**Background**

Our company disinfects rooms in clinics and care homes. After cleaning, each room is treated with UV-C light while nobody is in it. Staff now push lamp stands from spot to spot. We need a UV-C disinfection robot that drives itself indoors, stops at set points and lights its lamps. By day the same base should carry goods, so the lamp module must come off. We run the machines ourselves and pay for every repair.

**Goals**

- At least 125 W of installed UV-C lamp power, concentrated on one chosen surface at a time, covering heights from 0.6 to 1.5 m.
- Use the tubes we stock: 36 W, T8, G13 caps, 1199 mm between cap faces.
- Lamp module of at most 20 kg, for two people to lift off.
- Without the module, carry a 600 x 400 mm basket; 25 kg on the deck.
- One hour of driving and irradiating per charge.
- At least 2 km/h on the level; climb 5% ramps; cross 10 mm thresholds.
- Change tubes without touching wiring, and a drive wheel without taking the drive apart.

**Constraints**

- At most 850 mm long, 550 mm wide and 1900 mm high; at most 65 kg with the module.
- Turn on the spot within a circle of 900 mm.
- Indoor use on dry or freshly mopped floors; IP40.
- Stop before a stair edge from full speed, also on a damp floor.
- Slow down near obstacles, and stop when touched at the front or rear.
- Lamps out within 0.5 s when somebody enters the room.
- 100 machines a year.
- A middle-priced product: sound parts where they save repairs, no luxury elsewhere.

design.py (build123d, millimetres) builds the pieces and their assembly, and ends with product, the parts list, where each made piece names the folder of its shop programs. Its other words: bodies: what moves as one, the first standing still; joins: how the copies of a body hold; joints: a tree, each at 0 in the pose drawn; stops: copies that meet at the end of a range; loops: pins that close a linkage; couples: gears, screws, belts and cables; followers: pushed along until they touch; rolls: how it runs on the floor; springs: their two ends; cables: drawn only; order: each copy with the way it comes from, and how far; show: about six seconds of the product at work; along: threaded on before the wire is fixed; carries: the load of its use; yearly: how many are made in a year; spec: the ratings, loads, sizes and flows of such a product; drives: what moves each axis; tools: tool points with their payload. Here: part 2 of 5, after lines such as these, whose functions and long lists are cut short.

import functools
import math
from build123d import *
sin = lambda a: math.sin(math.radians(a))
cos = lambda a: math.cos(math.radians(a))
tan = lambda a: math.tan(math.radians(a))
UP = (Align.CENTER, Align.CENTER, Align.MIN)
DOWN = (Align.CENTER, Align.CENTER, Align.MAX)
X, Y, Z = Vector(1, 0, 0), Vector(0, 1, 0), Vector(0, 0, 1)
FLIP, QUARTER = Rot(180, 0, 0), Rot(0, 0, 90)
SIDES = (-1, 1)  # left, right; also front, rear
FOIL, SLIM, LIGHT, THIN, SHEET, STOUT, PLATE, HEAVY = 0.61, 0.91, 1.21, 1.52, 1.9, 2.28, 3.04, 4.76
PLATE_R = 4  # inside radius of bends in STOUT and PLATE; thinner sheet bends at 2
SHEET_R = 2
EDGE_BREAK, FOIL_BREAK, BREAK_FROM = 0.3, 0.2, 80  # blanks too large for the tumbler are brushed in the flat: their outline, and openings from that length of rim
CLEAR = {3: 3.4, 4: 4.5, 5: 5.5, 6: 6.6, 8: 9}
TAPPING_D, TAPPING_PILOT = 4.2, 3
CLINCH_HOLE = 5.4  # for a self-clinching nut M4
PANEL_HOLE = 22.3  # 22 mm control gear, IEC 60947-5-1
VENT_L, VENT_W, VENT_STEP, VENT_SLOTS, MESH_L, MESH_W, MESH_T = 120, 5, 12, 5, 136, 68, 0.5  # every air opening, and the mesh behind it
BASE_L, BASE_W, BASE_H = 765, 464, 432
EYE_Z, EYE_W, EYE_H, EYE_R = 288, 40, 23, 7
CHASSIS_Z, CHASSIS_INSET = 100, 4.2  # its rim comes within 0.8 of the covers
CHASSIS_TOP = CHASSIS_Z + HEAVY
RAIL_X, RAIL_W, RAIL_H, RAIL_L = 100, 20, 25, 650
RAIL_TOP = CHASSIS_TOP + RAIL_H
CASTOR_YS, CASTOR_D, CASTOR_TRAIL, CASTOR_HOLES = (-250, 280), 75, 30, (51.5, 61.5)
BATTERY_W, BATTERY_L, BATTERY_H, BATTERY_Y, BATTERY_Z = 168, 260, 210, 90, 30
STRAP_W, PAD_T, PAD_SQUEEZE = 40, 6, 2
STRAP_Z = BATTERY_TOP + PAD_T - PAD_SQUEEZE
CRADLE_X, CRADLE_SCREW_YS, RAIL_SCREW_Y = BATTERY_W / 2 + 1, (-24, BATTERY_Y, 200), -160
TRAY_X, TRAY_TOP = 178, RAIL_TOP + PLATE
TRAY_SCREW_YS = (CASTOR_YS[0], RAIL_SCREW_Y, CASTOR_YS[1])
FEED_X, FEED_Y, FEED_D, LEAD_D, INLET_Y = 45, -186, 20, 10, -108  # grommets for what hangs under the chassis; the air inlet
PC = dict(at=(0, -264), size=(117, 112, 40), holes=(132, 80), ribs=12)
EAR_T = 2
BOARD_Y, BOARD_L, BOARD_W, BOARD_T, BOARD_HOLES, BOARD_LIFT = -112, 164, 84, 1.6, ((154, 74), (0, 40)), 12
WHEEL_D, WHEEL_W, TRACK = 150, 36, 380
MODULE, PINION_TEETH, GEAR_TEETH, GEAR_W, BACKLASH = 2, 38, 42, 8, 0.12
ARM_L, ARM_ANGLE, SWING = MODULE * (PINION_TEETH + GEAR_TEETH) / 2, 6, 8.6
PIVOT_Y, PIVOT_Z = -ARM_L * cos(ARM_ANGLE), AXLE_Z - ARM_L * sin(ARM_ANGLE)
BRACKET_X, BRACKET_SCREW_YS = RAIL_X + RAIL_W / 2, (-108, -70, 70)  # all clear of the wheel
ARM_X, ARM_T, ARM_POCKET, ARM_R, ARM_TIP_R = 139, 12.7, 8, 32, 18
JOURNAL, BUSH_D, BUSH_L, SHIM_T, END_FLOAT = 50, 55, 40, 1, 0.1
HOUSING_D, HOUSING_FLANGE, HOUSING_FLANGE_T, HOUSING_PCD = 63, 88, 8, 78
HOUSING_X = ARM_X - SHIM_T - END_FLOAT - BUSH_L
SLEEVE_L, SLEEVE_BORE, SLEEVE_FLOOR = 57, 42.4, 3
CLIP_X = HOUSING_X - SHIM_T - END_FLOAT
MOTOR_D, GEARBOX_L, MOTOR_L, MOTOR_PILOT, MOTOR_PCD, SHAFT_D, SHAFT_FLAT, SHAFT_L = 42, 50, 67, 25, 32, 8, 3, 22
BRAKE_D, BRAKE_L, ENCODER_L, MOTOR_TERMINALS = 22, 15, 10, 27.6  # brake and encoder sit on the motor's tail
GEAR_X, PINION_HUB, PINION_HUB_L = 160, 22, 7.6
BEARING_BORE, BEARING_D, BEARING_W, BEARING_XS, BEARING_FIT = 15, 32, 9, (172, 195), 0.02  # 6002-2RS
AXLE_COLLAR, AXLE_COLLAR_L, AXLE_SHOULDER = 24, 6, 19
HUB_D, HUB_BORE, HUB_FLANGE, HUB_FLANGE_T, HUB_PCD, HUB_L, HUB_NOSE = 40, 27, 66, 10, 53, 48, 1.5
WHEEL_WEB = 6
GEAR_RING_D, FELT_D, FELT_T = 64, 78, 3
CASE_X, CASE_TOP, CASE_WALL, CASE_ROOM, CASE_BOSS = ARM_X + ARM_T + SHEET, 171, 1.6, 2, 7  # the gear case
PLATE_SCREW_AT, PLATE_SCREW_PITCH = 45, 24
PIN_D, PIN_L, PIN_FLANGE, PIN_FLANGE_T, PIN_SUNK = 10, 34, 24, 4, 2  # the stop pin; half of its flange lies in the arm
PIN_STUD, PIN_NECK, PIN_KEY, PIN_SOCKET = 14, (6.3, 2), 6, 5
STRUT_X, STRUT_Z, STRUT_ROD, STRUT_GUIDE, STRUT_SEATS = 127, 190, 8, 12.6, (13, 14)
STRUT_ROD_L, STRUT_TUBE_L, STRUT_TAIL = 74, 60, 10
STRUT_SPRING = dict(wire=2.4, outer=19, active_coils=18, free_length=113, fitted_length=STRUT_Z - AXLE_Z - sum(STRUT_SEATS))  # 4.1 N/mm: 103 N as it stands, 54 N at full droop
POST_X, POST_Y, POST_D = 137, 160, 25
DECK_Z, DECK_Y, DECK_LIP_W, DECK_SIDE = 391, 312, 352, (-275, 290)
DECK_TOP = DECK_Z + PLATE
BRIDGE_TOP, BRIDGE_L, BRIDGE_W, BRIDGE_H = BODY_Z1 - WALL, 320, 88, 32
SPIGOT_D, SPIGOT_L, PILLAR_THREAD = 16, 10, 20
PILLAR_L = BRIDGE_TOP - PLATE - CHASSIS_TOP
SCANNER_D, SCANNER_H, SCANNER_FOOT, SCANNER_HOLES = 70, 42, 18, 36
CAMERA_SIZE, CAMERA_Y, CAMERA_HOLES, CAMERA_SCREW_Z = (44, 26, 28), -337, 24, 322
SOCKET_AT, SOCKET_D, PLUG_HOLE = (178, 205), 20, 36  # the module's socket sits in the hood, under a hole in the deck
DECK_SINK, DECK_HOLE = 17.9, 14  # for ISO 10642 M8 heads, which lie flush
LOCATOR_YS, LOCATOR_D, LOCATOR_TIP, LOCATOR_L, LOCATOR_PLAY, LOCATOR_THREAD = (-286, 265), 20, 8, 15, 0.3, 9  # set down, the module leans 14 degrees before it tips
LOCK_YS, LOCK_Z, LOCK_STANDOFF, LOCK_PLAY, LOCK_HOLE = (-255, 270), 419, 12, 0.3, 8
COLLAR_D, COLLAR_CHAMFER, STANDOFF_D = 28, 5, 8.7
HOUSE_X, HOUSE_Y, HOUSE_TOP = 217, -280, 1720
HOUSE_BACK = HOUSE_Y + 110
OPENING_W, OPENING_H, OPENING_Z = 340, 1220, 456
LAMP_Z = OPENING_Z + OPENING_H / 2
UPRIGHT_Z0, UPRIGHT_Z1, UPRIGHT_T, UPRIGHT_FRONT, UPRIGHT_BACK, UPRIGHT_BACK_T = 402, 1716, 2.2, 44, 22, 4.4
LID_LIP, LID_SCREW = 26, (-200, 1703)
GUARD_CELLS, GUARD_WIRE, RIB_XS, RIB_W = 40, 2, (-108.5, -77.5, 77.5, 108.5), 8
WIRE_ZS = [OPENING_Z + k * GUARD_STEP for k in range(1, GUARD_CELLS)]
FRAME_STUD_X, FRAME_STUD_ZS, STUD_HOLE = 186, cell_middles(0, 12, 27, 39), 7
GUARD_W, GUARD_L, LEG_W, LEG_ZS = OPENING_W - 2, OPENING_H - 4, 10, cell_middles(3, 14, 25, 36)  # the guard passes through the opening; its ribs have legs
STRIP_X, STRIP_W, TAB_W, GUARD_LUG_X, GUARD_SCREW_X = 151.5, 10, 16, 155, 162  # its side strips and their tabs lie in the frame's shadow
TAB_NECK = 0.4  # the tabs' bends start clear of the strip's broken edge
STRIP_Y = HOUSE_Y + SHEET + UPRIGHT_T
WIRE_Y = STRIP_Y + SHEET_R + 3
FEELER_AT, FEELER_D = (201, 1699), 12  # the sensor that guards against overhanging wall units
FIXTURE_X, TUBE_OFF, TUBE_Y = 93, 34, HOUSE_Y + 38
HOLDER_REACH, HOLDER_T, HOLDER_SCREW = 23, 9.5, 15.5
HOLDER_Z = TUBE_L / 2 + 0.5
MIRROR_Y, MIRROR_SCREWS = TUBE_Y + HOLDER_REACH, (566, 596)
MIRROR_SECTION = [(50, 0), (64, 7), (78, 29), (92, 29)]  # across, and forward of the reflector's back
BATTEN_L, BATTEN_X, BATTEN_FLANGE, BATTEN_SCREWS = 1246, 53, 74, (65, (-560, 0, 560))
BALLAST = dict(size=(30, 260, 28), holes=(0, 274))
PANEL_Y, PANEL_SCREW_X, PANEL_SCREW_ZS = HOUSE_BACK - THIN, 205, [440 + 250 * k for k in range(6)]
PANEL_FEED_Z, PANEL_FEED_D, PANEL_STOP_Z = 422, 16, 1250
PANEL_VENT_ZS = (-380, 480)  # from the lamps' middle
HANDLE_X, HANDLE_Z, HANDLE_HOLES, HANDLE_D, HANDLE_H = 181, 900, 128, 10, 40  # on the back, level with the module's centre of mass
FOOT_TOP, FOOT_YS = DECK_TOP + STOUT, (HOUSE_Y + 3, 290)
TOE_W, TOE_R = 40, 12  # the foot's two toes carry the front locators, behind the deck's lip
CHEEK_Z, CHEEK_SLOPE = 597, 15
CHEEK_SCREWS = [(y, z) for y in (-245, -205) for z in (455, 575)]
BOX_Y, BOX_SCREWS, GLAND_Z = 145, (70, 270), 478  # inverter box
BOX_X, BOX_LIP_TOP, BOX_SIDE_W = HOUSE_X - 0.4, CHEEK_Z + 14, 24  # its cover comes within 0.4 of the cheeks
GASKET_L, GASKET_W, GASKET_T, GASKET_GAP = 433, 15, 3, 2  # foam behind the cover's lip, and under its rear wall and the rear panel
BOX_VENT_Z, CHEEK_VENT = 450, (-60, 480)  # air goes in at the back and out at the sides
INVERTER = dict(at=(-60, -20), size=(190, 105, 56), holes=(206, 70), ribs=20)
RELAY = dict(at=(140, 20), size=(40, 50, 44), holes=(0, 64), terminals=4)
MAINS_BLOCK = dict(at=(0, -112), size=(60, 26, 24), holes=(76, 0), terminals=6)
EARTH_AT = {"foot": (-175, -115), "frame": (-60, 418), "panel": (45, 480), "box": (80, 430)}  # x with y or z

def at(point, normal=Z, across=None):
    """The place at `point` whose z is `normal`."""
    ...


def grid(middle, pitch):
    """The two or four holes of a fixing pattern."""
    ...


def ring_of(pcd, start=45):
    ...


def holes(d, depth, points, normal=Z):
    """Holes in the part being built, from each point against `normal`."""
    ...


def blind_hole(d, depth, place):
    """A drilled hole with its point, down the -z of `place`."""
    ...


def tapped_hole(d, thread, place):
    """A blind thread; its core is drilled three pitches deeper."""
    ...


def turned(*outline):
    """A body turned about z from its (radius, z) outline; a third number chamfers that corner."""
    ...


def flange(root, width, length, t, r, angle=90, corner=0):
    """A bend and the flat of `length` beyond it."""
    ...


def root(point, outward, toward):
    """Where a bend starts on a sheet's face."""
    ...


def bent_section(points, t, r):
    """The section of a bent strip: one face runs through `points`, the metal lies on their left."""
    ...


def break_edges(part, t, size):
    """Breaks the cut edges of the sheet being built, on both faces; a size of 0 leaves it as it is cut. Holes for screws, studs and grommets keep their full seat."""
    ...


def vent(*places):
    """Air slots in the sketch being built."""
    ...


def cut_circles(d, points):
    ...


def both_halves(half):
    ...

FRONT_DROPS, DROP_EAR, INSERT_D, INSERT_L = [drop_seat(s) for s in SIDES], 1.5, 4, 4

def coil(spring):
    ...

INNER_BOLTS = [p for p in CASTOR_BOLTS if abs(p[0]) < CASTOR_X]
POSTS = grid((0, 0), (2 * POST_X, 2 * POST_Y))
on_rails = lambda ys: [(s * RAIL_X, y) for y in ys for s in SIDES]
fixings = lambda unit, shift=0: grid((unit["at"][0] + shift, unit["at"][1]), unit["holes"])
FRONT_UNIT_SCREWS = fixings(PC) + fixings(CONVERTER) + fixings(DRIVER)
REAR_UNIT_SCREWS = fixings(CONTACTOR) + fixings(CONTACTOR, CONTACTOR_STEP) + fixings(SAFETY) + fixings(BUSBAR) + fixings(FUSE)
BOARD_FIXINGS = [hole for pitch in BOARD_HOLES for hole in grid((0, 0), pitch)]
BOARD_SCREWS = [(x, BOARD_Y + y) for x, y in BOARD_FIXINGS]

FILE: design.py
def make_battery_cradle(edge=EDGE_BREAK):
    flat, half_l = CHASSIS_Z - SHEET, BATTERY_L / 2 + 1 - SHEET_R
    with BuildPart() as cradle:
        with BuildSketch(Plane.XZ):
            add(bent_section(both_halves([(CRADLE_X, BATTERY_Z), (CRADLE_X, CHASSIS_Z), (BRACKET_X - 1, CHASSIS_Z)])[::-1], SHEET, SHEET_R))
        extrude(amount=half_l - 3, both=True)
        with Locations((0, 0, BATTERY_Z)):
            Box(2 * CRADLE_X - 20, 2 * half_l, SHEET, align=DOWN)
        for e in SIDES:
            add(flange(root((0, e * half_l, BATTERY_Z), Y * e, Z), 2 * CRADLE_X - 20, 24, SHEET, SHEET_R, corner=5))
        holes(CLEAR[6], SHEET, [(x, y - BATTERY_Y, flat) for x, y in on_rails(CRADLE_SCREW_YS)], -Z)
        break_edges(cradle.part, SHEET, edge)
    return cradle.part


def make_battery_strap():
    with BuildPart() as strap:
        with BuildSketch(Plane.XZ):
            add(bent_section(both_halves([(CRADLE_X, STRAP_Z), (CRADLE_X, RAIL_TOP), (BRACKET_X - 2, RAIL_TOP)]), SHEET, SHEET_R))
        extrude(amount=STRAP_W / 2, both=True)
        holes(CLEAR[6], SHEET, [(x, y, RAIL_TOP + SHEET) for x, y in on_rails([0])])
    return strap.part


def make_front_tray():
    front, waist, back = -RAIL_L / 2, FEED_Y - 18, BOARD_Y + BOARD_W / 2 + 8
    with BuildPart() as tray:
        with BuildSketch() as plan:
            Polygon(*both_halves([(TRAY_X, front), (TRAY_X, waist), (BRACKET_X - 2, waist), (BRACKET_X - 2, back)]), align=None)
            fillet(plan.vertices(), 8)
            with Locations((0, FEED_Y)):
                SlotCenterToCenter(2 * FEED_X, 30, mode=Mode.SUBTRACT)
            cut_circles(16, [p for p in INNER_BOLTS if p[1] < 0])
            cut_circles(CLEAR[6], on_rails(TRAY_SCREW_YS[:2]))
            cut_circles(4, FRONT_UNIT_SCREWS)
            cut_circles(4.2, BOARD_SCREWS)
        extrude(amount=PLATE)
    return tray.part


def make_rear_tray():
    front, back = BATTERY_Y + BATTERY_L / 2 + 4, RAIL_L / 2
    with BuildPart() as tray:
        with BuildSketch():
            with Locations((0, (front + back) / 2)):
                RectangleRounded(2 * TRAY_X, back - front, 8)
            cut_circles(16, [p for p in INNER_BOLTS if p[1] > 0])
            cut_circles(CLEAR[6], on_rails(TRAY_SCREW_YS[2:]))
            cut_circles(4, REAR_UNIT_SCREWS)
        extrude(amount=PLATE)
    return tray.part


def make_power_board():
    with BuildPart() as board:
        with BuildSketch():
            Rectangle(BOARD_L, BOARD_W)
            cut_circles(3.2, BOARD_FIXINGS)
        extrude(amount=BOARD_T)
    return board.part


# ---- Drive units: round pieces lie along z, which points outboard

def on_pivot(s, x):
    """On the motor's axis at side s; x of the place points along the arm."""
    return at((s * x, PIVOT_Y, PIVOT_Z), X * s, (0, cos(ARM_ANGLE), sin(ARM_ANGLE)))


def on_axle(s, x):
    return on_pivot(s, x) * Pos(ARM_L, 0, 0)


on_hub = lambda s, x: on_axle(s, x) * Rot(0, 0, 180 / GEAR_TEETH)
on_bracket = lambda s, x: at((s * x, PIVOT_Y, PIVOT_Z), X * s, Y)


def make_drive_bracket():
    """Drawn in the robot's y and z. The ends of its curved slot stop the arm."""
    play, tail = 0.3, BRACKET_SCREW_YS[-1] + 11
    reach = SWING - math.degrees(play / ARM_L)
    with BuildPart() as bracket:
        with BuildSketch() as plan:
            Polygon((PIVOT_Y - 44, 25), (PIVOT_Y + 44, 25), (22, 48), (22, CHASSIS_Z - 8), (tail, CHASSIS_TOP - 1), (tail, RAIL_TOP + 1), (22, RAIL_TOP + 12), (22, STRUT_Z + 16),
                    (-14, STRUT_Z + 16), (PIVOT_Y - 44, RAIL_TOP + 4), align=None)
            fillet(plan.vertices(), 12)
            with BuildSketch(mode=Mode.SUBTRACT) as window:
                Polygon((-85, RAIL_TOP + 8), (-8, RAIL_TOP + 8), (-8, STRUT_Z - 2), align=None)
                fillet(window.vertices(), 7)
            SlotArc(Edge.make_circle(ARM_L, Plane((PIVOT_Y, PIVOT_Z, 0)), ARM_ANGLE - reach, ARM_ANGLE + reach), PIN_D + 2 * play, mode=Mode.SUBTRACT)
            cut_circles(HOUSING_D + 0.2, [(PIVOT_Y, PIVOT_Z)])
            cut_circles(CLEAR[5], [(PIVOT_Y + u, PIVOT_Z + v) for u, v in ring_of(HOUSING_PCD)])
            cut_circles(CLEAR[6], [(y, RAIL_TOP - RAIL_H / 2) for y in BRACKET_SCREW_YS])
            cut_circles(6.2, [(0, STRUT_Z)])
        extrude(amount=HEAVY)
    return bracket.part


HOUSING_SEAT = BRACKET_X + HEAVY - HOUSING_X


def make_pivot_housing():
    """Bore 55 H7 for the wrapped bush."""
    bore, body, rim, seat = BUSH_D / 2, HOUSING_D / 2, HOUSING_FLANGE / 2, HOUSING_SEAT
    with BuildPart() as housing:
        add(turned((bore, 0, 0.6), (body, 0, 0.6), (body, seat), (rim, seat, 0.5), (rim, seat + HOUSING_FLANGE_T, 0.5), (body, seat + HOUSING_FLANGE_T), (body, BUSH_L, 0.6), (bore, BUSH_L, 0.6)))
        holes(5, HOUSING_FLANGE_T, [(u, v, seat + HOUSING_FLANGE_T) for u, v in ring_of(HOUSING_PCD)])
    return housing.part


SLEEVE_GROOVE, SLEEVE_GROOVE_D, SLEEVE_GROOVE_W = CLIP_X - ARM_X - ARM_POCKET, 47, 2.15


def make_motor_sleeve():
    """The arm's journal, 50 f7, with a DIN 471 groove; the gearbox sits inside it, on its 25 pilot."""
    r, groove, width = JOURNAL / 2 - 0.025, SLEEVE_GROOVE_D / 2, SLEEVE_GROOVE_W
    with BuildPart() as sleeve:
        add(turned((MOTOR_PILOT / 2 + 0.05, 0), (r, 0, 0.6), (r, SLEEVE_GROOVE), (groove, SLEEVE_GROOVE), (groove, SLEEVE_GROOVE - width), (r, SLEEVE_GROOVE - width),
                   (r, -SLEEVE_L, 0.8), (SLEEVE_BORE / 2, -SLEEVE_L, 0.6), (SLEEVE_BORE / 2, -SLEEVE_FLOOR), (MOTOR_PILOT / 2 + 0.05, -SLEEVE_FLOOR)))
        holes(CLEAR[4], SLEEVE_FLOOR, ring_of(MOTOR_PCD))
    return sleeve.part


ARM_EYE, ARM_SINK, ARM_CHAMFER, PIN_SEAT = SHAFT_D + 4, 9, 0.5, PIN_FLANGE + 0.1
PLATE_SCREWS = grid((PLATE_SCREW_AT, 0), (0, PLATE_SCREW_PITCH))


def arm_outline(pivot_r=ARM_R, axle_r=ARM_TIP_R):
    turn = math.degrees(math.acos((pivot_r - axle_r) / ARM_L))
    with BuildSketch() as outline:
        with BuildLine():
            at_pivot = CenterArc((0, 0), pivot_r, turn, 360 - 2 * turn)
            at_axle = CenterArc((ARM_L, 0), axle_r, -turn, 2 * turn)
            Line(at_pivot @ 1, at_axle @ 0)
            Line(at_axle @ 1, at_pivot @ 0)
        make_face()
    return outline.sketch


def make_swing_arm():
    with BuildPart() as arm:
        extrude(arm_outline(), amount=ARM_T, dir=Z)
        holes(JOURNAL, ARM_POCKET, [(0, 0, 0)], -Z)
        holes(ARM_EYE, ARM_T, [(0, 0, ARM_T)])
        holes(PIN_SEAT, PIN_SUNK, [(ARM_L, 0, 0)], -Z)
        with Locations((ARM_L, 0, ARM_T)):
            CounterSinkHole(BEARING_BORE / 2, BEARING_BORE / 2 + ARM_CHAMFER, counter_sink_angle=90)
        holes(3, ARM_T, [(x, y, ARM_T) for x, y in PLATE_SCREWS])
        with Locations(*[(x, y, ARM_T) for x, y in ring_of(MOTOR_PCD)]):
            CounterSinkHole(CLEAR[4] / 2, ARM_SINK / 2, counter_sink_angle=90)
        chamfer(arm.faces().sort_by(Axis.Z)[0].inner_wires().sort_by(SortBy.LENGTH)[-1].edges(), ARM_CHAMFER)
    return arm.part


CASE_RS = [MODULE * (teeth + 2) / 2 + CASE_ROOM for teeth in (PINION_TEETH, GEAR_TEETH)]
CASE_SCREWS = [*ring_of(2 * CASE_RS[0] + CASE_BOSS, 135)[:2], (ARM_L + CASE_RS[1] + CASE_BOSS / 2, 0)]


def case_outline():
    with BuildSketch() as outline:
        add(arm_outline(*[r + CASE_WALL for r in CASE_RS]))
        with Locations(*CASE_SCREWS):
            Circle(CASE_BOSS / 2 + 0.5)
    return outline.sketch


def make_gear_plate():
    """The back of the gear case. The axle's collar locates it, and two screws clamp it to the arm."""
    with BuildPart() as plate:
        with BuildSketch():
            add(case_outline())
            cut_circles(AXLE_COLLAR + 0.3, [(0, 0), (ARM_L, 0)])
            cut_circles(CLEAR[3], PLATE_SCREWS)
            cut_circles(3, CASE_SCREWS)
        extrude(amount=SHEET)
    return plate.part


def make_gear_cover():
    """Shuts in the greased gears; the hub's flange turns in its opening, against a felt ring."""
    height = CASE_TOP - CASE_X
    with BuildPart() as cover:
        extrude(case_outline(), amount=height, dir=Z)
        extrude(arm_outline(*CASE_RS), amount=height - CASE_WALL, dir=Z, mode=Mode.SUBTRACT)
        holes(HUB_FLANGE + 1.4, CASE_WALL, [(ARM_L, 0, height)])
        holes(CLEAR[3], height, [(u, v, height) for u, v in CASE_SCREWS])
    return cover.part


AXLE_SEAT = BEARING_XS[0] - ARM_X - ARM_T
AXLE_END = BEARING_XS[1] + BEARING_W - 0.3 - ARM_X - ARM_T
AXLE_TAIL, AXLE_THREADS = ARM_T - PIN_SUNK - 0.5, (16, 17)


def make_axle():
    """z = 0 lies on the arm. The seat is 15 g6: the inner rings stand still."""
    r = BEARING_BORE / 2 - 0.005
    with BuildPart() as axle:
        add(turned((0, -AXLE_TAIL), (r, -AXLE_TAIL, 0.5), (r, 0), (AXLE_COLLAR / 2, 0), (AXLE_COLLAR / 2, AXLE_COLLAR_L, 0.5), (AXLE_SHOULDER / 2, AXLE_COLLAR_L),
                   (AXLE_SHOULDER / 2, AXLE_SEAT), (r, AXLE_SEAT), (r, AXLE_END, 0.5), (0, AXLE_END)))
        tapped_hole(8, AXLE_THREADS[0], Pos(0, 0, -AXLE_TAIL) * FLIP)
        tapped_hole(6, AXLE_THREADS[1], Pos(0, 0, AXLE_END))
    return axle.part


def make_stop_pin():
    """Strut pin and suspension stop; z = 0 lies on the arm. Its flange clamps the arm against the axle's collar, and its socket takes a 6 mm key."""
    (neck, neck_l), r, end = PIN_NECK, PIN_D / 2, PIN_FLANGE_T + PIN_L
    with BuildPart() as pin:
        add(turned((0, -PIN_STUD), (4, -PIN_STUD, 0.8), (4, -neck_l), (neck / 2, -neck_l), (neck / 2, 0), (PIN_FLANGE / 2, 0, 0.3), (PIN_FLANGE / 2, PIN_FLANGE_T, 0.5),
                   (r, PIN_FLANGE_T), (r, end, 0.6), (0, end)))
        blind_hole(PIN_KEY, PIN_SOCKET + 1, Pos(0, 0, end))
        with BuildSketch(Plane.XY.offset(end)):
            RegularPolygon((PIN_KEY + 0.1) / 2, 6, major_radius=False)
        extrude(amount=-PIN_SOCKET, mode=Mode.SUBTRACT)
    return pin.part


HUB_SEAT, HUB_GROOVE, HUB_GROOVE_D, HUB_GROOVE_W = BEARING_XS[0] - GEAR_X, BEARING_XS[1] + BEARING_W - GEAR_X, 33.7, 1.3


def make_hub():
    """Bore 32 N7 for two 6002 bearings, with a DIN 472 groove. The gear and its ring are piloted on one side of its flange, the wheel on the other."""
    r, bore, groove, width, top = HUB_D / 2 - 0.025, (BEARING_D - BEARING_FIT) / 2, HUB_GROOVE_D / 2, HUB_GROOVE_W, GEAR_W + HUB_FLANGE_T
    with BuildPart() as hub:
        add(turned((HUB_BORE / 2, -HUB_NOSE), (r, -HUB_NOSE, 0.6), (r, GEAR_W), (HUB_FLANGE / 2, GEAR_W), (HUB_FLANGE / 2, top, 0.5), (r, top), (r, HUB_L, 0.6), (bore, HUB_L, 0.5),
                   (bore, HUB_GROOVE + width), (groove, HUB_GROOVE + width), (groove, HUB_GROOVE), (bore, HUB_GROOVE), (bore, HUB_SEAT), (HUB_BORE / 2, HUB_SEAT)))
        holes(4, HUB_FLANGE_T, [(u, v, top) for u, v in ring_of(HUB_PCD)])
        holes(5, HUB_FLANGE_T, [(u, v, top) for u, v in ring_of(HUB_PCD, 0)])
    return hub.part


SPACER_L = BEARING_XS[1] - BEARING_XS[0] - BEARING_W


def make_bearing_spacer():
    return turned((BEARING_BORE / 2 + 0.1, 0), (AXLE_SHOULDER / 2, 0), (AXLE_SHOULDER / 2, SPACER_L), (BEARING_BORE / 2 + 0.1, SPACER_L))


def toothed(teeth):
    """Involute teeth of 20 degrees, the first on +x."""
    pitch = MODULE * teeth / 2
    base, tip, foot = pitch * cos(20), pitch + MODULE, pitch - 1.25 * MODULE
    involute = lambda r: math.degrees(math.tan(math.acos(min(base / r, 1))) - math.acos(min(base / r, 1)))
    half = lambda r: 90 / teeth - math.degrees(BACKLASH / 2 / pitch) + involute(pitch) - involute(r)
    polar = lambda r, a: (r * cos(a), r * sin(a))
    radii = [foot + (tip - foot) * k / 5 for k in range(6)]
    with BuildSketch() as wheel:
        with BuildLine():
            for k in range(teeth):
                a, step = 360 * k / teeth, 360 / teeth
                Spline(*[polar(r, a - half(r)) for r in radii])
                ThreePointArc(polar(tip, a - half(tip)), polar(tip, a), polar(tip, a + half(tip)))
                Spline(*[polar(r, a + half(r)) for r in radii[::-1]])
                ThreePointArc(polar(foot, a + half(foot)), polar(foot, a + step / 2), polar(foot, a + step - half(foot)))
        make_face()
    return wheel.sketch


PINION_HOLES, PINION_HOLE, PINION_FIT = ring_of(46), 14, 0.02


def flatted_bore():
    """A sliding fit on the motor's shaft, 8 with a flat at 7."""
    with BuildSketch() as bore:
        Circle(SHAFT_D / 2 + PINION_FIT)
        split(bisect_by=Plane.XZ.offset(-SHAFT_FLAT - PINION_FIT))
    return bore.sketch


def make_pinion():
    """The flat in its bore carries the torque; the set screw only keeps it in place."""
    with BuildPart() as pinion:
        extrude(toothed(PINION_TEETH), amount=GEAR_W, dir=Z)
        add(turned((0, 0), (0, -PINION_HUB_L), (PINION_HUB / 2, -PINION_HUB_L, 0.4), (PINION_HUB / 2, 0)))
        extrude(flatted_bore(), amount=GEAR_W, both=True, mode=Mode.SUBTRACT)
        holes(PINION_HOLE, GEAR_W, [(u, v, GEAR_W) for u, v in PINION_HOLES])
        holes(4, PINION_HUB / 2, [(0, PINION_HUB / 2, -PINION_HUB_L / 2)], Y)
    return pinion.part


def make_wheel_gear():
    with BuildPart() as gear:
        extrude(toothed(GEAR_TEETH), amount=GEAR_W, dir=Z)
        add(turned((0, 0), (HUB_D / 2, 0), (HUB_D / 2, GEAR_W - 0.5), (HUB_D / 2 + 0.5, GEAR_W), (0, GEAR_W)), mode=Mode.SUBTRACT)
        holes(CLEAR[4], GEAR_W, [(u, v, GEAR_W) for u, v in ring_of(HUB_PCD)])
    return gear.part


def make_gear_ring():
    """Spreads the screws' clamp over the acetal gear."""
    with BuildPart() as washer:
        with BuildSketch():
            Circle(GEAR_RING_D / 2)
            cut_circles(HUB_D + 0.3, [(0, 0)])
            cut_circles(CLEAR[4], ring_of(HUB_PCD))
        extrude(amount=THIN)
    return washer.part


ROD_HEAD, TUBE_HEAD, ROD_EYE, TUBE_EYE, STRUT_BORE_L = STRUT_SPRING["outer"], 24, PIN_D + 0.2, 8.2, STRUT_TUBE_L + 1


def make_strut_rod():
    """Its eye, at the origin, lies on the stop pin."""
    seat, r = STRUT_SEATS[0], STRUT_ROD / 2 - 0.1
    with BuildPart() as rod:
        add(turned((0, -STRUT_TAIL), (ROD_HEAD / 2, -STRUT_TAIL), (ROD_HEAD / 2, seat), (r, seat), (r, seat + STRUT_ROD_L, 0.8), (0, seat + STRUT_ROD_L)))
        holes(ROD_EYE, ROD_HEAD, [(ROD_HEAD / 2, 0, 0)], X)
    return rod.part


def make_strut_tube():
    """Guides the spring outside and the rod inside; drawn with its eye at the origin and its mouth up."""
    seat, end = STRUT_SEATS[1], STRUT_SEATS[1] + STRUT_TUBE_L
    with BuildPart() as tube:
        add(turned((0, -STRUT_TAIL), (TUBE_HEAD / 2, -STRUT_TAIL), (TUBE_HEAD / 2, seat, 0.5), (STRUT_GUIDE / 2, seat), (STRUT_GUIDE / 2, end, 1), (0, end)))
        blind_hole(STRUT_ROD, STRUT_BORE_L, Pos(0, 0, end))
        holes(TUBE_EYE, TUBE_HEAD, [(TUBE_HEAD / 2, 0, 0)], X)
    return tube.part


def make_strut_spring():
    return coil(STRUT_SPRING)


# ---- Deck

def make_pillar():
    r, spigot = POST_D / 2, SPIGOT_D / 2 - 0.05
    with BuildPart() as pillar:
        add(turned((0, 0), (r, 0, 0.5), (r, PILLAR_L), (spigot, PILLAR_L), (spigot, PILLAR_L + SPIGOT_L, 0.8), (0, PILLAR_L + SPIGOT_L)))
        tapped_hole(8, PILLAR_THREAD, FLIP)
        tapped_hole(8, PILLAR_THREAD, Pos(0, 0, PILLAR_L + SPIGOT_L))
    return pillar.part


POST_L, POST_SOCKET = DECK_Z - BRIDGE_TOP, SPIGOT_L - PLATE + 1


def make_post():
    return turned((SPIGOT_D / 2, 0, 0.5), (POST_D / 2, 0, 0.5), (POST_D / 2, POST_L), (CLEAR[8] / 2, POST_L, 1.7), (CLEAR[8] / 2, POST_SOCKET), (SPIGOT_D / 2, POST_SOCKET))


def make_bridge():  # ties two pillars and bears the hood; the front one carries scanner and camera
    with BuildPart() as bridge:
        with BuildSketch(Plane.YZ):
            add(bent_section(both_halves([(BRIDGE_W / 2, 0), (BRIDGE_W / 2, -BRIDGE_H)])[::-1], PLATE, PLATE_R))
        extrude(amount=BRIDGE_L / 2, both=True)
        holes(SPIGOT_D + 0.2, PLATE, grid((0, 0), (2 * POST_X, 0)))
        holes(CLEAR[3], PLATE, grid((0, 0), (SCANNER_HOLES, SCANNER_HOLES)))
        holes(18, PLATE, [(0, 0)])
        holes(CLEAR[4], PLATE, [(s * CAMERA_HOLES / 2, -BRIDGE_W / 2, CAMERA_SCREW_Z - BRIDGE_TOP) for s in SIDES], -Y)
    return bridge.part


CAMERA_TOP, BRIDGE_FRONT = EYE_Z + CAMERA_SIZE[2] / 2, -POST_Y - BRIDGE_W / 2


def make_camera_bracket():
    with BuildPart() as bracket:
        with BuildSketch(Plane.YZ):
            add(bent_section([(CAMERA_Y - 8, CAMERA_TOP), (BRIDGE_FRONT, CAMERA_TOP), (BRIDGE_FRONT, CAMERA_SCREW_Z + 9)], SHEET, SHEET_R))
        extrude(amount=CAMERA_SIZE[0] / 2, both=True)
        holes(CLEAR[3], SHEET, [(s * CAMERA_HOLES / 2, CAMERA_Y, CAMERA_TOP) for s in SIDES], -Z)
        holes(CLEAR[4], SHEET, [(s * CAMERA_HOLES / 2, BRIDGE_FRONT, CAMERA_SCREW_Z) for s in SIDES], Y)
    return bracket.part


DECK_X = HOUSE_X + LOCK_STANDOFF + LOCK_PLAY  # inside the side lips, which the lock screws spring in
LOCATORS = [(s * POST_X, y) for s in SIDES for y in LOCATOR_YS]


def make_deck(edge=EDGE_BREAK):
    """A tray for the module, or for a 600 x 400 basket: nothing stands above its floor."""
    x, y, lip = DECK_X - PLATE_R, DECK_Y - PLATE - PLATE_R, BASE_H - DECK_TOP - PLATE_R
    front, back = DECK_SIDE
    with BuildPart() as deck:
        with BuildSketch(Plane.XY.offset(DECK_Z)):
            half = [(DECK_LIP_W / 2, -y), (DECK_LIP_W / 2, 4 - y), (x - 4, front), (x, front), (x, back), (x - 4, back), (DECK_LIP_W / 2, y - 4), (DECK_LIP_W / 2, y)]
            Polygon(*both_halves(half), align=None)
            cut_circles(PLUG_HOLE, [SOCKET_AT])
            cut_circles(LOCATOR_D + 2 * LOCATOR_PLAY, LOCATORS)
        extrude(amount=PLATE, dir=Z)
        with Locations(*[(x, y, DECK_TOP) for x, y in POSTS]):
            CounterSinkHole(DECK_HOLE / 2, DECK_SINK / 2, counter_sink_angle=90)
        for s in SIDES:
            add(flange(root((0, s * y, DECK_TOP), Y * s, Z), DECK_LIP_W, lip, PLATE, PLATE_R, corner=3))
            add(flange(root((s * x, (front + back) / 2, DECK_TOP), X * s, Z), back - front, lip, PLATE, PLATE_R, corner=8))
            holes(LOCK_HOLE, PLATE, [(s * DECK_X, lock, LOCK_Z) for lock in LOCK_YS], X * -s)
        break_edges(deck.part, PLATE, edge)
    return deck.part


# ---- Lamp module

FRAME_STUDS = [(s * FRAME_STUD_X, z) for s in SIDES for z in FRAME_STUD_ZS]

def make_front_frame(edge=EDGE_BREAK):
    """The window frame stands on the foot's toes; its top folds back as the lid, whose lips lie over the uprights."""
    inside, top = HOUSE_Y + SHEET, HOUSE_TOP - SHEET
    lid_y, lid_x = inside + SHEET_R, HOUSE_X - SHEET_R
    with BuildPart() as frame:
        with BuildSketch(Plane.XZ.offset(-HOUSE_Y)) as face:
            with Locations((0, FOOT_TOP)):
                Rectangle(2 * HOUSE_X, top - SHEET_R - FOOT_TOP, align=(Align.CENTER, Align.MIN))
            fillet(face.vertices().group_by(Axis.Y)[0], 2)
            with Locations((0, LAMP_Z)):
                RectangleRounded(OPENING_W, OPENING_H, 2, mode=Mode.SUBTRACT)
            cut_circles(FEELER_D + 0.2, [FEELER_AT])
        extrude(amount=-SHEET)
        add(flange(root((0, inside, top - SHEET_R), Z, Y), 2 * HOUSE_X, 0, SHEET, SHEET_R))
        with BuildSketch(Plane.XY.offset(top)):
            Polygon(*both_halves([(HOUSE_X, lid_y), (HOUSE_X, lid_y + 0.5), (lid_x - 2, lid_y + 0.5), (lid_x - 2, lid_y + 3), (lid_x, lid_y + 3), (lid_x, HOUSE_BACK)]), align=None)
        extrude(amount=SHEET, dir=Z)
        for s in SIDES:
            add(flange(root((s * lid_x, (lid_y + 3 + HOUSE_BACK) / 2, top), X * s, -Z), HOUSE_BACK - lid_y - 3, LID_LIP - SHEET - SHEET_R, SHEET, SHEET_R, corner=3))
            holes(CLEAR[4], SHEET, [(s * HOUSE_X, *LID_SCREW)], X * -s)
        break_edges(frame.part, SHEET, edge)
    return frame.part


def upright_section(s):
    front, back, inner = HOUSE_Y + SHEET, PANEL_Y, HOUSE_X - UPRIGHT_T
    points = [(HOUSE_X - UPRIGHT_FRONT, front), (HOUSE_X, front), (HOUSE_X, back), (HOUSE_X - UPRIGHT_BACK, back), (HOUSE_X - UPRIGHT_BACK, back - UPRIGHT_BACK_T),
              (inner, back - UPRIGHT_BACK_T), (inner, front + UPRIGHT_T), (HOUSE_X - UPRIGHT_FRONT, front + UPRIGHT_T)]
    return [(s * x, y) for x, y in points][::s]


def upright(s):  # an extruded channel; its thick rear flange takes the panel's screws
    with BuildPart() as part:
        with BuildSketch(Plane.XY.offset(UPRIGHT_Z0)):
            Polygon(*upright_section(s), align=None)
        extrude(amount=UPRIGHT_Z1 - UPRIGHT_Z0)
        holes(STUD_HOLE, UPRIGHT_T, [(s * FRAME_STUD_X, STRIP_Y, z) for z in FRAME_STUD_ZS], Y)
        holes(4, UPRIGHT_BACK_T, [(s * PANEL_SCREW_X, PANEL_Y, z) for z in PANEL_SCREW_ZS], Y)
        holes(CLEAR[6], UPRIGHT_T, [(s * HOUSE_X, y, z) for y, z in CHEEK_SCREWS], X * s)
        holes(TAPPING_PILOT, UPRIGHT_T, [(s * HOUSE_X, *LID_SCREW)], X * s)
        if s > 0:
            holes(FEELER_D + 0.5, UPRIGHT_T, [(FEELER_AT[0], STRIP_Y, FEELER_AT[1])], Y)
    return part.part


def make_left_upright():
    return upright(-1)


def make_right_upright():
    return upright(1)


def make_guard_lug():  # clamped on a frame stud; its end butts on the upright's web, so that it can't turn
    with BuildPart() as lug:
        with BuildSketch():
            with Locations((GUARD_LUG_X - FRAME_STUD_X, 0)):
                RectangleRounded(HOUSE_X - UPRIGHT_T - 0.2 - GUARD_LUG_X, TAB_W, 1, align=(Align.MIN, Align.CENTER))
            cut_circles(CLEAR[4], [(0, 0)])
            cut_circles(4, [(GUARD_SCREW_X - FRAME_STUD_X, 0)])
        extrude(amount=PLATE)
    return lug.part


def make_guard_strip(edge=EDGE_BREAK):  # on edge like the ribs; its tabs are screwed to the lugs from the front
    with BuildPart() as strip:
        with BuildSketch(Plane.YZ.offset(STRIP_X)):
            with Locations((SHEET_R + TAB_NECK, 0)):
                Rectangle(STRIP_W - TAB_NECK, GUARD_L, align=(Align.MIN, Align.CENTER))
            with Locations(*[(SHEET_R, z - LAMP_Z) for z in FRAME_STUD_ZS]):
                Rectangle(STRIP_W, TAB_W, align=(Align.MIN, Align.CENTER))
            cut_circles(GUARD_WIRE + 0.2, [(WIRE_Y - STRIP_Y, z - LAMP_Z) for z in WIRE_ZS])
        extrude(amount=-THIN)
        for z in FRAME_STUD_ZS:
            add(flange(root((STRIP_X, SHEET_R, z - LAMP_Z), -Y, X), TAB_W, GUARD_W / 2 - STRIP_X - SHEET_R, THIN, SHEET_R, corner=3))
        holes(CLEAR[5], THIN, [(GUARD_SCREW_X, 0, z - LAMP_Z) for z in FRAME_STUD_ZS], Y)
        break_edges(strip.part, THIN, edge)
    return strip.part


def make_cross_wire():
    with BuildPart() as wire:
        Cylinder(GUARD_WIRE / 2, GUARD_W)
    return wire.part


def make_guard_rib(edge=EDGE_BREAK):
    """Stands on edge and keeps the wires apart. Its legs reach back between the tubes, and pass a knock on to the batten."""
    with BuildPart() as rib:
        with BuildSketch():
            RectangleRounded(RIB_W, GUARD_L, 2)
            with Locations(*[(0, z - LAMP_Z) for z in LEG_ZS]):
                RectangleRounded(MIRROR_Y - 0.5 - WIRE_Y, LEG_W, 2, align=(Align.MIN, Align.CENTER))
            cut_circles(GUARD_WIRE + 0.2, [(0, z - LAMP_Z) for z in WIRE_ZS])
        extrude(amount=THIN / 2, both=True)
        break_edges(rib.part, THIN, edge)
    return rib.part


# Batten and reflector are drawn about the middle of the reflector's back, with z along the tubes.
HOLDERS = grid((0, 0), (2 * TUBE_OFF, 2 * HOLDER_Z))
HOLDER_SCREWS = grid((0, 0), (2 * TUBE_OFF, 2 * (HOLDER_Z + HOLDER_SCREW)))
HOLDER_LEADS = grid((0, 0), (2 * TUBE_OFF, 2 * HOLDER_Z + HOLDER_T))
FIXTURE_SCREWS = HOLDER_SCREWS + [(0, e * z) for e in SIDES for z in MIRROR_SCREWS]
BATTEN_FIXINGS = [(s * BATTEN_SCREWS[0], z) for s in SIDES for z in BATTEN_SCREWS[1]]
BATTEN_DEPTH = PANEL_Y - MIRROR_Y


def make_reflector(edge=FOIL_BREAK):
    with BuildPart() as reflector:
        with BuildSketch():
            add(bent_section(both_halves([(x, -forward) for x, forward in MIRROR_SECTION]), FOIL, SHEET_R))
        extrude(amount=BATTEN_L / 2, both=True)
        holes(CLEAR[4], FOIL, [(x, 0, z) for x, z in FIXTURE_SCREWS], -Y)
        holes(8, FOIL, [(x, 0, z) for x, z in HOLDER_LEADS], -Y)
        break_edges(reflector.part, FOIL, edge)
    return reflector.part


def make_batten():  # the channel behind a reflector, which keeps the light off ballast and wires
    with BuildPart() as batten:
        with BuildSketch():
            add(bent_section(both_halves([(BATTEN_X, FOIL), (BATTEN_X, BATTEN_DEPTH - LIGHT), (BATTEN_FLANGE, BATTEN_DEPTH - LIGHT)]), LIGHT, SHEET_R))
        extrude(amount=BATTEN_L / 2, both=True)
        holes(TAPPING_PILOT, LIGHT, [(x, FOIL, z) for x, z in FIXTURE_SCREWS], -Y)
        holes(8, LIGHT, [(x, FOIL, z) for x, z in HOLDER_LEADS], -Y)
        holes(TAPPING_PILOT, LIGHT, [(x, BATTEN_DEPTH, z) for x, z in BATTEN_FIXINGS], Y)
    return batten.part


on_fixtures = lambda points: [(s * FIXTURE_X + x, LAMP_Z + z) for s in SIDES for x, z in points]
BALLAST_STUDS = on_fixtures(grid((0, 0), BALLAST["holes"]))
PANEL_SCREWS = [(s * PANEL_SCREW_X, z) for s in SIDES for z in PANEL_SCREW_ZS]
PANEL_FEEDS = [(x, PANEL_FEED_Z) for x in (-FIXTURE_X, 0, FIXTURE_X)]
PANEL_VENTS = on_fixtures([(0, z) for z in PANEL_VENT_ZS])
HANDLES = grid((0, HANDLE_Z), (2 * HANDLE_X, 0))
HANDLE_SCREWS = [p for handle in HANDLES for p in grid(handle, (0, HANDLE_HOLES))]
SILL_Z = FOOT_TOP + GASKET_GAP


def make_rear_panel(edge=EDGE_BREAK):  # carries both fixtures and the handles; the tubes are changed from the front
    with BuildPart() as panel:
        with BuildSketch():
            with Locations((0, SILL_Z)):
                RectangleRounded(2 * HOUSE_X - 1, UPRIGHT_Z1 + 1.5 - SILL_Z, 2, align=(Align.CENTER, Align.MIN))
            cut_circles(CLEAR[5], PANEL_SCREWS + HANDLE_SCREWS)
            cut_circles(CLEAR[4], on_fixtures(BATTEN_FIXINGS))
            cut_circles(4, [*BALLAST_STUDS, EARTH_AT["panel"]])
            cut_circles(PANEL_FEED_D, PANEL_FEEDS)
            cut_circles(PANEL_HOLE, [(0, PANEL_STOP_Z)])
            vent(*[Pos(x, z) * QUARTER for x, z in PANEL_VENTS])  # air for the ballasts
        extrude(amount=THIN)
        break_edges(panel.part, THIN, edge)
    return panel.part


FOOT_STUDS = fixings(INVERTER) + fixings(RELAY) + fixings(MAINS_BLOCK)
cheek_z = lambda y: CHEEK_Z - (y - HOUSE_BACK) * tan(CHEEK_SLOPE)
box_top = Plane((0, HOUSE_BACK, CHEEK_Z - 1), X, (0, sin(CHEEK_SLOPE), cos(CHEEK_SLOPE)))  # y runs down the slope
BOX_FIXINGS = [box_top.from_local_coords((s * HOUSE_X, down, -15)) for s in SIDES for down in BOX_SCREWS]


def make_foot(edge=EDGE_BREAK):
    """The module's floor; its sides fold up as gussets to the uprights and as the walls of the inverter box."""
    front, back = FOOT_YS
    x, bend_top = HOUSE_X - PLATE_R, FOOT_TOP + PLATE_R
    with BuildPart() as foot:
        with BuildSketch(Plane.XY.offset(DECK_TOP)):
            with Locations((0, (front + back) / 2)):
                Rectangle(2 * x, back - front)
            with Locations(*grid((0, LOCATOR_YS[0] - TOE_R), (2 * POST_X, 0))):
                RectangleRounded(TOE_W, 4 * TOE_R, TOE_R, align=(Align.CENTER, Align.MIN))
            cut_circles(CLEAR[4], LOCATORS)
            cut_circles(PLUG_HOLE, [SOCKET_AT])
            cut_circles(4, [*FOOT_STUDS, EARTH_AT["foot"]])
            with Locations((0, (BOX_Y + back) / 2)):
                RectangleRounded(230, 110, 20, mode=Mode.SUBTRACT)
        extrude(amount=STOUT)
        for s in SIDES:
            add(flange(root((s * x, (front + back) / 2, FOOT_TOP), X * s, Z), back - front, 0, STOUT, PLATE_R))
            with BuildSketch(Plane.YZ.offset(s * HOUSE_X)) as cheek:
                Polygon((front, bend_top), (back, bend_top), (back, BASE_H + 2), (BOX_Y + 45, BASE_H + 2), (BOX_Y + 5, cheek_z(BOX_Y + 5)), (HOUSE_BACK, CHEEK_Z), (front, CHEEK_Z), align=None)
                fillet([v for v in cheek.vertices() if v.Y > bend_top + 1], 8)
                cut_circles(CLEAR[6], CHEEK_SCREWS)
                cut_circles(STANDOFF_D, [(y, LOCK_Z) for y in LOCK_YS])
                vent(CHEEK_VENT)
                cut_circles(CLEAR[5], [(p.Y, p.Z) for p in BOX_FIXINGS[:2]])
            extrude(amount=STOUT, dir=X * s)
        break_edges(foot.part, STOUT, edge)
    return foot.part


def make_locator():  # finds its hole in the deck from 6 off; the module stands on the four when it is set down
    with BuildPart() as cone:
        add(turned((0, -LOCATOR_L), (LOCATOR_TIP / 2, -LOCATOR_L), (LOCATOR_D / 2, -PLATE - 1), (LOCATOR_D / 2, 0), (0, 0)))
        tapped_hole(4, LOCATOR_THREAD, Location())
    return cone.part


COLLAR_L, COLLAR_BORE = LOCK_STANDOFF - STOUT, STANDOFF_D + 0.1


def make_lock_collar():  # the seat of a lock screw on the deck's lip; its cone leads the module in between the lips
    return turned((COLLAR_BORE / 2, 0), (COLLAR_D / 2, 0), (COLLAR_D / 2, COLLAR_L, COLLAR_CHAMFER), (COLLAR_BORE / 2, COLLAR_L))


BOX_LIP_Y = HOUSE_BACK + GASKET_GAP + THIN
lid_z = lambda y, depth=0: cheek_z(y) - 1 - depth / cos(CHEEK_SLOPE)


def make_box_cover(edge=EDGE_BREAK):  # lip, lid and rear wall; the lip presses a gasket on the rear panel, and the wall stands on another
    with BuildPart() as cover:
        with BuildSketch(Plane.YZ):
            add(bent_section([(BOX_Y, SILL_Z), (BOX_Y, lid_z(BOX_Y)), (BOX_LIP_Y, lid_z(BOX_LIP_Y)), (BOX_LIP_Y, BOX_LIP_TOP)], THIN, SHEET_R))
        extrude(amount=BOX_X, both=True)
        fillet(cover.edges().filter_by(Axis.Y).group_by(Axis.Z)[0], 2)
        holes(16.2, THIN, [(SOCKET_AT[0], BOX_Y, GLAND_Z)], Y)
        holes(4, THIN, [(EARTH_AT["box"][0], BOX_Y, EARTH_AT["box"][1])], Y)
        with BuildSketch(at((INVERTER["at"][0], BOX_Y, BOX_VENT_Z), Y, X)), GridLocations(0, VENT_STEP, 1, VENT_SLOTS):
            SlotOverall(VENT_L, VENT_W)
        extrude(amount=-THIN, mode=Mode.SUBTRACT)
        break_edges(cover.part, THIN, edge)
    return cover.part


def make_box_side():  # the cover's return along lid and rear wall, which lies against a cheek; drawn in the robot's y and z
    front, back, foot, depth = BOX_LIP_Y + 4, BOX_Y - THIN, FOOT_TOP + PLATE_R + 2, THIN + BOX_SIDE_W
    corner, knee = (back, lid_z(back, THIN)), (back - BOX_SIDE_W, lid_z(back - BOX_SIDE_W, depth))
    with BuildPart() as side:
        with BuildSketch() as outline:
            Polygon((front, lid_z(front, THIN)), (front, lid_z(front, depth)), knee, (knee[0], foot), (back, foot), corner, align=None)
            fillet(outline.vertices().sort_by_distance(knee)[0], 8)
            fillet(outline.vertices().sort_by_distance(corner)[0], SHEET_R + 0.5)
            cut_circles(CLINCH_HOLE, [(p.Y, p.Z) for p in BOX_FIXINGS[:2]])
        extrude(amount=THIN)
    return side.part


# ---- Standard fasteners

KEY = {3: 2, 4: 2.5, 5: 3, 6: 4, 8: 5}
BUTTON_HEAD = {3: (5.7, 1.65), 4: (7.6, 2.2), 5: (9.5, 2.75), 6: (10.5, 3.3), 8: (14, 4.4)}
NUT = {3: (5.5, 2.4, 4), 4: (7, 3.2, 5), 6: (10, 5.2, 7), 8: (13, 6.8, 9.2)}  # across flats, height, height with nylon insert


def socketed(body, top, key, depth):
    with BuildPart() as screw:
        add(body)
        with BuildSketch(Plane.XY.offset(top)):
            RegularPolygon(key / 2, 6, major_radius=False)
        extrude(amount=-depth, mode=Mode.SUBTRACT)
    return screw.part


@functools.cache
def button_screw(d, length):  # ISO 7380
    head, k = BUTTON_HEAD[d]
    with BuildPart() as screw:
        with BuildSketch(Plane.XZ):
            with BuildLine():
                Polyline((0.2 * head, k), (0, k), (0, -length), (d / 2 - 0.4, -length), (d / 2, 0.4 - length), (d / 2, 0), (head / 2, 0), (head / 2, 0.15 * k))
                RadiusArc((head / 2, 0.15 * k), (0.2 * head, k), -0.6 * head)
            make_face()
        revolve(axis=Axis.Z)
    return socketed(screw.part, k, KEY[d], 0.6 * k)


@functools.cache
def cap_screw(d, length):  # ISO 4762
    head, key = {3: (5.5, 2.5), 6: (10, 5), 8: (13, 6)}[d]
    return socketed(turned((0, -length), (d / 2, -length, 0.4), (d / 2, 0), (head / 2, 0), (head / 2, d, d / 10), (0, d)), d, key, d / 2)


def countersunk_screw(d, length):  # ISO 10642
    head = 1.12 * d
    return socketed(turned((0, -length), (d / 2, -length, d / 10), (d / 2, d / 2 - head), (head, 0), (0, 0)), 0, KEY[d], 0.4 * d)


def set_screw(length):  # ISO 4026 M4
    return socketed(turned((0, -length), (2, -length, 0.45), (2, 0), (0, 0)), 0, 2, 2.3)


@functools.cache
def tapping_screw(length):  # ST 4.2, pan head
    with BuildPart() as screw:
        add(turned((0, -length), (0.4, -length), (TAPPING_D / 2, 3.4 - length), (TAPPING_D / 2, 0), (4, 0), (4, 3.4, 1.4), (0, 3.4)))
        with Locations(Pos(0, 0, 3.4), Pos(0, 0, 3.4) * Rot(0, 0, 90)):
            Box(4.2, 0.9, 2, align=DOWN, mode=Mode.SUBTRACT)
    return screw.part


def shoulder_screw(length):  # ISO 7379, 8 with M6
    d, thread, long, neck, neck_l, head, k, key = 8, 6, 11, 4.58, 2.6, 13, 5.5, 4
    return socketed(turned((0, -long), (thread / 2, -long, 0.6), (thread / 2, -neck_l), (neck / 2, -neck_l), (neck / 2, 0), (d / 2, 0, 0.2), (d / 2, length),
                           (head / 2, length), (head / 2, length + k, 0.6), (0, length + k)), length + k, key, 0.6 * k)


def hexagon(flats, height, bore):
    with BuildPart() as part:
        with BuildSketch():
            RegularPolygon(flats / 2, 6, major_radius=False)
            if bore:
                Circle(bore / 2, mode=Mode.SUBTRACT)
        extrude(amount=height)
    return part.part


@functools.cache
def nut(d, locking=True):  # ISO 10511, or ISO 4032
    flats, height, whole = NUT[d]
    with BuildPart() as part:
        add(hexagon(flats, height, d))
        if locking:
            add(turned((d / 2, height), (0.47 * flats, height), (0.4 * flats, whole), (d / 2, whole)))
    return part.part


def ring(bore, outside, height):
    return turned((bore / 2, 0), (outside / 2, 0), (outside / 2, height), (bore / 2, height))


def clinch_stud():
    return turned((0, 0), (2, 0), (2, 12, 0.45), (0, 12))


def clinch_nut():
    return turned((2, -0.9), (CLINCH_HOLE / 2, -0.9), (CLINCH_HOLE / 2, 0), (3.95, 0), (3.95, 2), (2, 2))


def heat_set_insert():  # M3; its knurl is left out
    return turned((1.5, -INSERT_L), (INSERT_D / 2, -INSERT_L), (INSERT_D / 2, 0), (1.5, 0))


def weld_stud():  # ISO 13918 PT
    return turned((0, 0), (2.75, 0), (2.75, 1), (1.75, 1), (1.75, 2), (2, 2), (2, 12, 0.4), (0, 12))


def thumb_screw():  # DIN 464 M6 x 12
    with BuildPart() as screw:
        add(turned((0, -12), (3, -12, 0.6), (3, 0), (6, 0), (6, 10), (12, 10, 0.5), (12, 15, 0.5), (0, 15)))
        with Locations((0, 0, 12.5)), PolarLocations(12.2, 36):
            Cylinder(0.7, 6, mode=Mode.SUBTRACT)
    return screw.part


def circlip(inner, outer, shift, t, gap, lug_r, lug):
    """A tapered ring with its gap at -y, between two lugs with plier holes."""
    with BuildPart() as clip:
        with BuildSketch():
            with Locations((0, max(shift, 0))):
                Circle(outer / 2)
            with Locations((0, min(shift, 0))):
                Circle(inner / 2, mode=Mode.SUBTRACT)
            lugs = [(s * (gap + lug) / 2, -math.sqrt(lug_r**2 - ((gap + lug) / 2) ** 2)) for s in SIDES]
            with Locations(*lugs):
                Circle(lug / 2)
                Circle(1.25, mode=Mode.SUBTRACT)
            Rectangle(gap + 0.4, outer, align=(Align.CENTER, Align.MAX), mode=Mode.SUBTRACT)
        extrude(amount=t)
    return clip.part


def chassis_grommet(hole, *leads):  # for the chassis's thick plate; its skin is pierced by each (x, y, diameter) of `leads`
    r, bore, barb = hole / 2, hole / 2 - 2, -HEAVY
    with BuildPart() as part:
        add(turned((0, 1.5), (r + 1.9, 1.5, 0.5), (r + 1.9, 0), (r, 0), (r, barb), (r + 0.4, barb), (r - 0.4, barb - 4), (bore, barb - 4), (bore, 0.7), (0, 0.7)))
        for x, y, d in leads:
            holes(d, 1, [(x, y, 1.5)])
    return part.part


def grommet(*leads):  # its skin is pierced by each (x, y, diameter) of `leads`
    with BuildPart() as part:
        add(turned((0, 2), (10.5, 2, 0.8), (10.5, 0), (PANEL_FEED_D / 2, 0), (PANEL_FEED_D / 2, -THIN), (8.7, -THIN), (7.5, -THIN - 3), (6, -THIN - 3), (6, 1.2), (0, 1.2)))
        for x, y, d in leads:
            holes(d, 1, [(x, y, 2)])
    return part.part


def gasket():  # as it is before it is squeezed
    with BuildPart() as strip:
        Box(GASKET_L, GASKET_W, GASKET_T, align=UP)
    return strip.part


def vent_mesh():  # its weave is left out
    with BuildPart() as mesh:
        with BuildSketch():
            RectangleRounded(MESH_L, MESH_W, 3)
        extrude(amount=MESH_T)
    return mesh.part


def bow_handle():
    half, top = HANDLE_HOLES / 2, HANDLE_H - HANDLE_D / 2
    with BuildPart() as handle:
        with BuildLine(Plane.YZ):
            FilletPolyline((-half, 0), (-half, top), (half, top), (half, 0), radius=15)
        with BuildSketch(), Locations((0, -half)):
            Circle(HANDLE_D / 2)
        sweep()
        holes(5, 12, grid((0, 0), (0, HANDLE_HOLES)), -Z)
    return handle.part


# ---- Bought drive parts

def gearbox():
    with BuildPart() as box:
        add(turned((0, -GEARBOX_L), (MOTOR_D / 2, -GEARBOX_L, 0.4), (MOTOR_D / 2, 0, 0.4), (MOTOR_PILOT / 2, 0), (MOTOR_PILOT / 2, 2.5), (0, 2.5)))
        holes(4, 8, ring_of(MOTOR_PCD))
        holes(SHAFT_D + 0.2, 10.5, [(0, 0, 2.5)])
    return box.part


MOTOR_END = -GEARBOX_L - MOTOR_L


def motor_can():
    with BuildPart() as can:
        add(turned((0, MOTOR_END - 1), (6.7, MOTOR_END - 1), (6.7, MOTOR_END), (20.9, MOTOR_END, 1.2), (20.9, -GEARBOX_L), (0, -GEARBOX_L)))
        with Locations((0, 0, MOTOR_END)), GridLocations(0, MOTOR_TERMINALS, 1, 2):  # terminals
            Box(3.8, 0.5, 6, align=DOWN)
    return can.part


def motor_brake():
    return turned((0, MOTOR_END - BRAKE_L), (BRAKE_D / 2, MOTOR_END - BRAKE_L, 0.8), (BRAKE_D / 2, MOTOR_END), (6.7, MOTOR_END), (6.7, MOTOR_END - 1), (0, MOTOR_END - 1))


def motor_encoder():
    """Disc and optics lie in a closed cap; the lead leaves it at the side."""
    top = MOTOR_END - BRAKE_L
    return turned((0, top - ENCODER_L), (BRAKE_D / 2, top - ENCODER_L, 1), (BRAKE_D / 2, top), (0, top))


def motor_shaft():
    with BuildPart() as shaft:
        add(turned((0, -8), (SHAFT_D / 2, -8), (SHAFT_D / 2, SHAFT_L, 0.4), (0, SHAFT_L)))
        with Locations((0, SHAFT_FLAT + SHAFT_D / 2, SHAFT_L)):
            Box(SHAFT_D, SHAFT_D, 16, align=DOWN, mode=Mode.SUBTRACT)  # the flat
    return shaft.part


WHEEL_SEAT = GEAR_X + GEAR_W + HUB_FLANGE_T - TRACK / 2


def wheel_centre():
    half, rim = WHEEL_W / 2, WHEEL_D / 2 - 12
    with BuildPart() as centre:
        add(turned((HUB_D / 2, WHEEL_SEAT, 0.5), (rim - 4, WHEEL_SEAT), (rim - 4, -half), (rim, -half), (rim, half), (rim - 4, half), (rim - 6, WHEEL_SEAT + WHEEL_WEB), (HUB_D / 2, WHEEL_SEAT + WHEEL_WEB)))
        holes(CLEAR[5], WHEEL_WEB, [(u, v, WHEEL_SEAT + WHEEL_WEB) for u, v in ring_of(HUB_PCD, 0)])
        holes(18, WHEEL_WEB, [(u, v, WHEEL_SEAT + WHEEL_WEB) for u, v in ring_of(88)])
    return centre.part


def tyre():
    with BuildPart() as tread:
        Cylinder(WHEEL_D / 2, WHEEL_W)
        fillet(tread.edges().filter_by(GeomType.CIRCLE), 6)
        Hole(WHEEL_D / 2 - 12)
    return tread.part


def bearing_inner_ring():
    return turned((BEARING_BORE / 2, 0, 0.3), (10.2, 0), (10.2, BEARING_W), (BEARING_BORE / 2, BEARING_W, 0.3))


def bearing_outer_ring():
    return turned((10.3, 0.3), (13.5, 0.3), (13.5, 0), (BEARING_D / 2, 0, 0.3), (BEARING_D / 2, BEARING_W, 0.3), (13.5, BEARING_W), (13.5, BEARING_W - 0.3), (10.3, BEARING_W - 0.3))


def wrapped_bush():
    return turned((JOURNAL / 2, 0, 0.4), (BUSH_D / 2 + 0.02, 0, 0.8), (BUSH_D / 2 + 0.02, BUSH_L, 0.8), (JOURNAL / 2, BUSH_L, 0.4))


CASTOR_PLATE, CASTOR_CROWN, CASTOR_AXLE = 2.5, -11.5, CASTOR_D / 2 - CHASSIS_Z


def castor_plate():
    with BuildPart() as plate:
        with BuildSketch():
            RectangleRounded(67, 77, 6)
            cut_circles(8.2, grid((0, 0), CASTOR_HOLES))
        extrude(amount=-CASTOR_PLATE)
        add(turned((0, -CASTOR_PLATE), (0, -16.6), (4.8, -16.6), (7.4, -14.2), (5, -14.2), (5, -6.55), (23, -6.55), (18, -CASTOR_PLATE)))  # upper race and king pin
    return plate.part


def castor_fork():
    with BuildPart() as fork:
        with BuildSketch(Plane.XZ):
            add(bent_section(both_halves([(16, CASTOR_CROWN - CASTOR_PLATE), (16, -CHASSIS_Z)]), CASTOR_PLATE, 3.75))
        extrude(amount=CASTOR_D, both=True)
        with BuildSketch(Plane.YZ) as side:
            Polygon((-25, CASTOR_CROWN), (-25, CASTOR_CROWN - 9), (CASTOR_TRAIL - 4, CASTOR_AXLE - 11), (CASTOR_TRAIL + 12, CASTOR_AXLE - 11), (25, CASTOR_CROWN), align=None)
            fillet(side.vertices().group_by(Axis.Y)[0], 7)
        extrude(amount=CASTOR_D, both=True, mode=Mode.INTERSECT)
        add(turned((0, CASTOR_CROWN), (25, CASTOR_CROWN), (23, CASTOR_CROWN + 4.5), (0, CASTOR_CROWN + 4.5)))  # lower race
        holes(10.2, 10, [(0, 0, CASTOR_CROWN + 5)])
        with Locations(at((0, CASTOR_TRAIL, CASTOR_AXLE), X)):
            Cylinder(4, 49.8)
        with Locations(*[at((s * 18.5, CASTOR_TRAIL, CASTOR_AXLE), X * s) for s in SIDES]):
            add(hexagon(13, 5.2, 0))
    return fork.part


def castor_wheel():
    return turned((4.1, -15.8), (10, -15.8), (12, -6), (28, -6), (29, -12.5), (CASTOR_D / 2, -12.5, 3), (CASTOR_D / 2, 12.5, 3), (29, 12.5), (28, 6), (12, 6), (10, 15.8), (4.1, 15.8))


# ---- Bought electrical parts

def cased_unit(unit):
    """A closed case on a base with fixing ears, with cooling ribs or two rows of terminal screws on top."""
    (w, l, h), (px, py), ribs, terminals = unit["size"], unit["holes"], unit.get("ribs"), unit.get("terminals")
    with BuildPart() as case:
        with BuildSketch():
            RectangleRounded(w, l, 3)
        extrude(amount=h)
        with BuildSketch():
            RectangleRounded(max(px + 11, 14), max(py + 11, 14), 3)
            cut_circles(CLEAR[4], grid((0, 0), (px, py)))
        extrude(amount=EAR_T)
        if ribs:
            with Locations((0, 0, h)), GridLocations((w - 12) / ribs, 0, ribs, 1):
                Box(3, l - 24, 3, align=DOWN, mode=Mode.SUBTRACT)
        if terminals:
            with Locations((0, 0, h)), GridLocations(w / terminals, l - 14, terminals, 2):
                Cylinder(3, 3, align=DOWN, mode=Mode.SUBTRACT)
    return case.part


PC_PORTS = {name: -45 + 18 * k for k, name in enumerate(("supply", "display", "camera", "scanner", "board", "speaker"))}
PC_PLUG, PC_PLUG_Z, AERIAL_AT = 8, 22, (-40, -50)


def mini_pc():  # with the plugs of its leads
    with BuildPart() as pc:
        add(cased_unit(PC))
        with Locations(*[at((x, PC["size"][1] / 2, PC_PLUG_Z), Y, X) for x in PC_PORTS.values()]):
            Box(13, 8, PC_PLUG, align=UP)
        with Locations((*AERIAL_AT, PC["size"][2])):
            Cylinder(3, 7, align=UP)
    return pc.part


def aerial():
    return turned((3, 0), (5, 0), (5, 22), (4, 26), (3, 85, 1), (0, 85), (0, 7), (3, 7))


BATTERY_POLES, POLE_H = {"plus": (50, 105), "minus": (-50, 105), "charge": (0, 105)}, 10
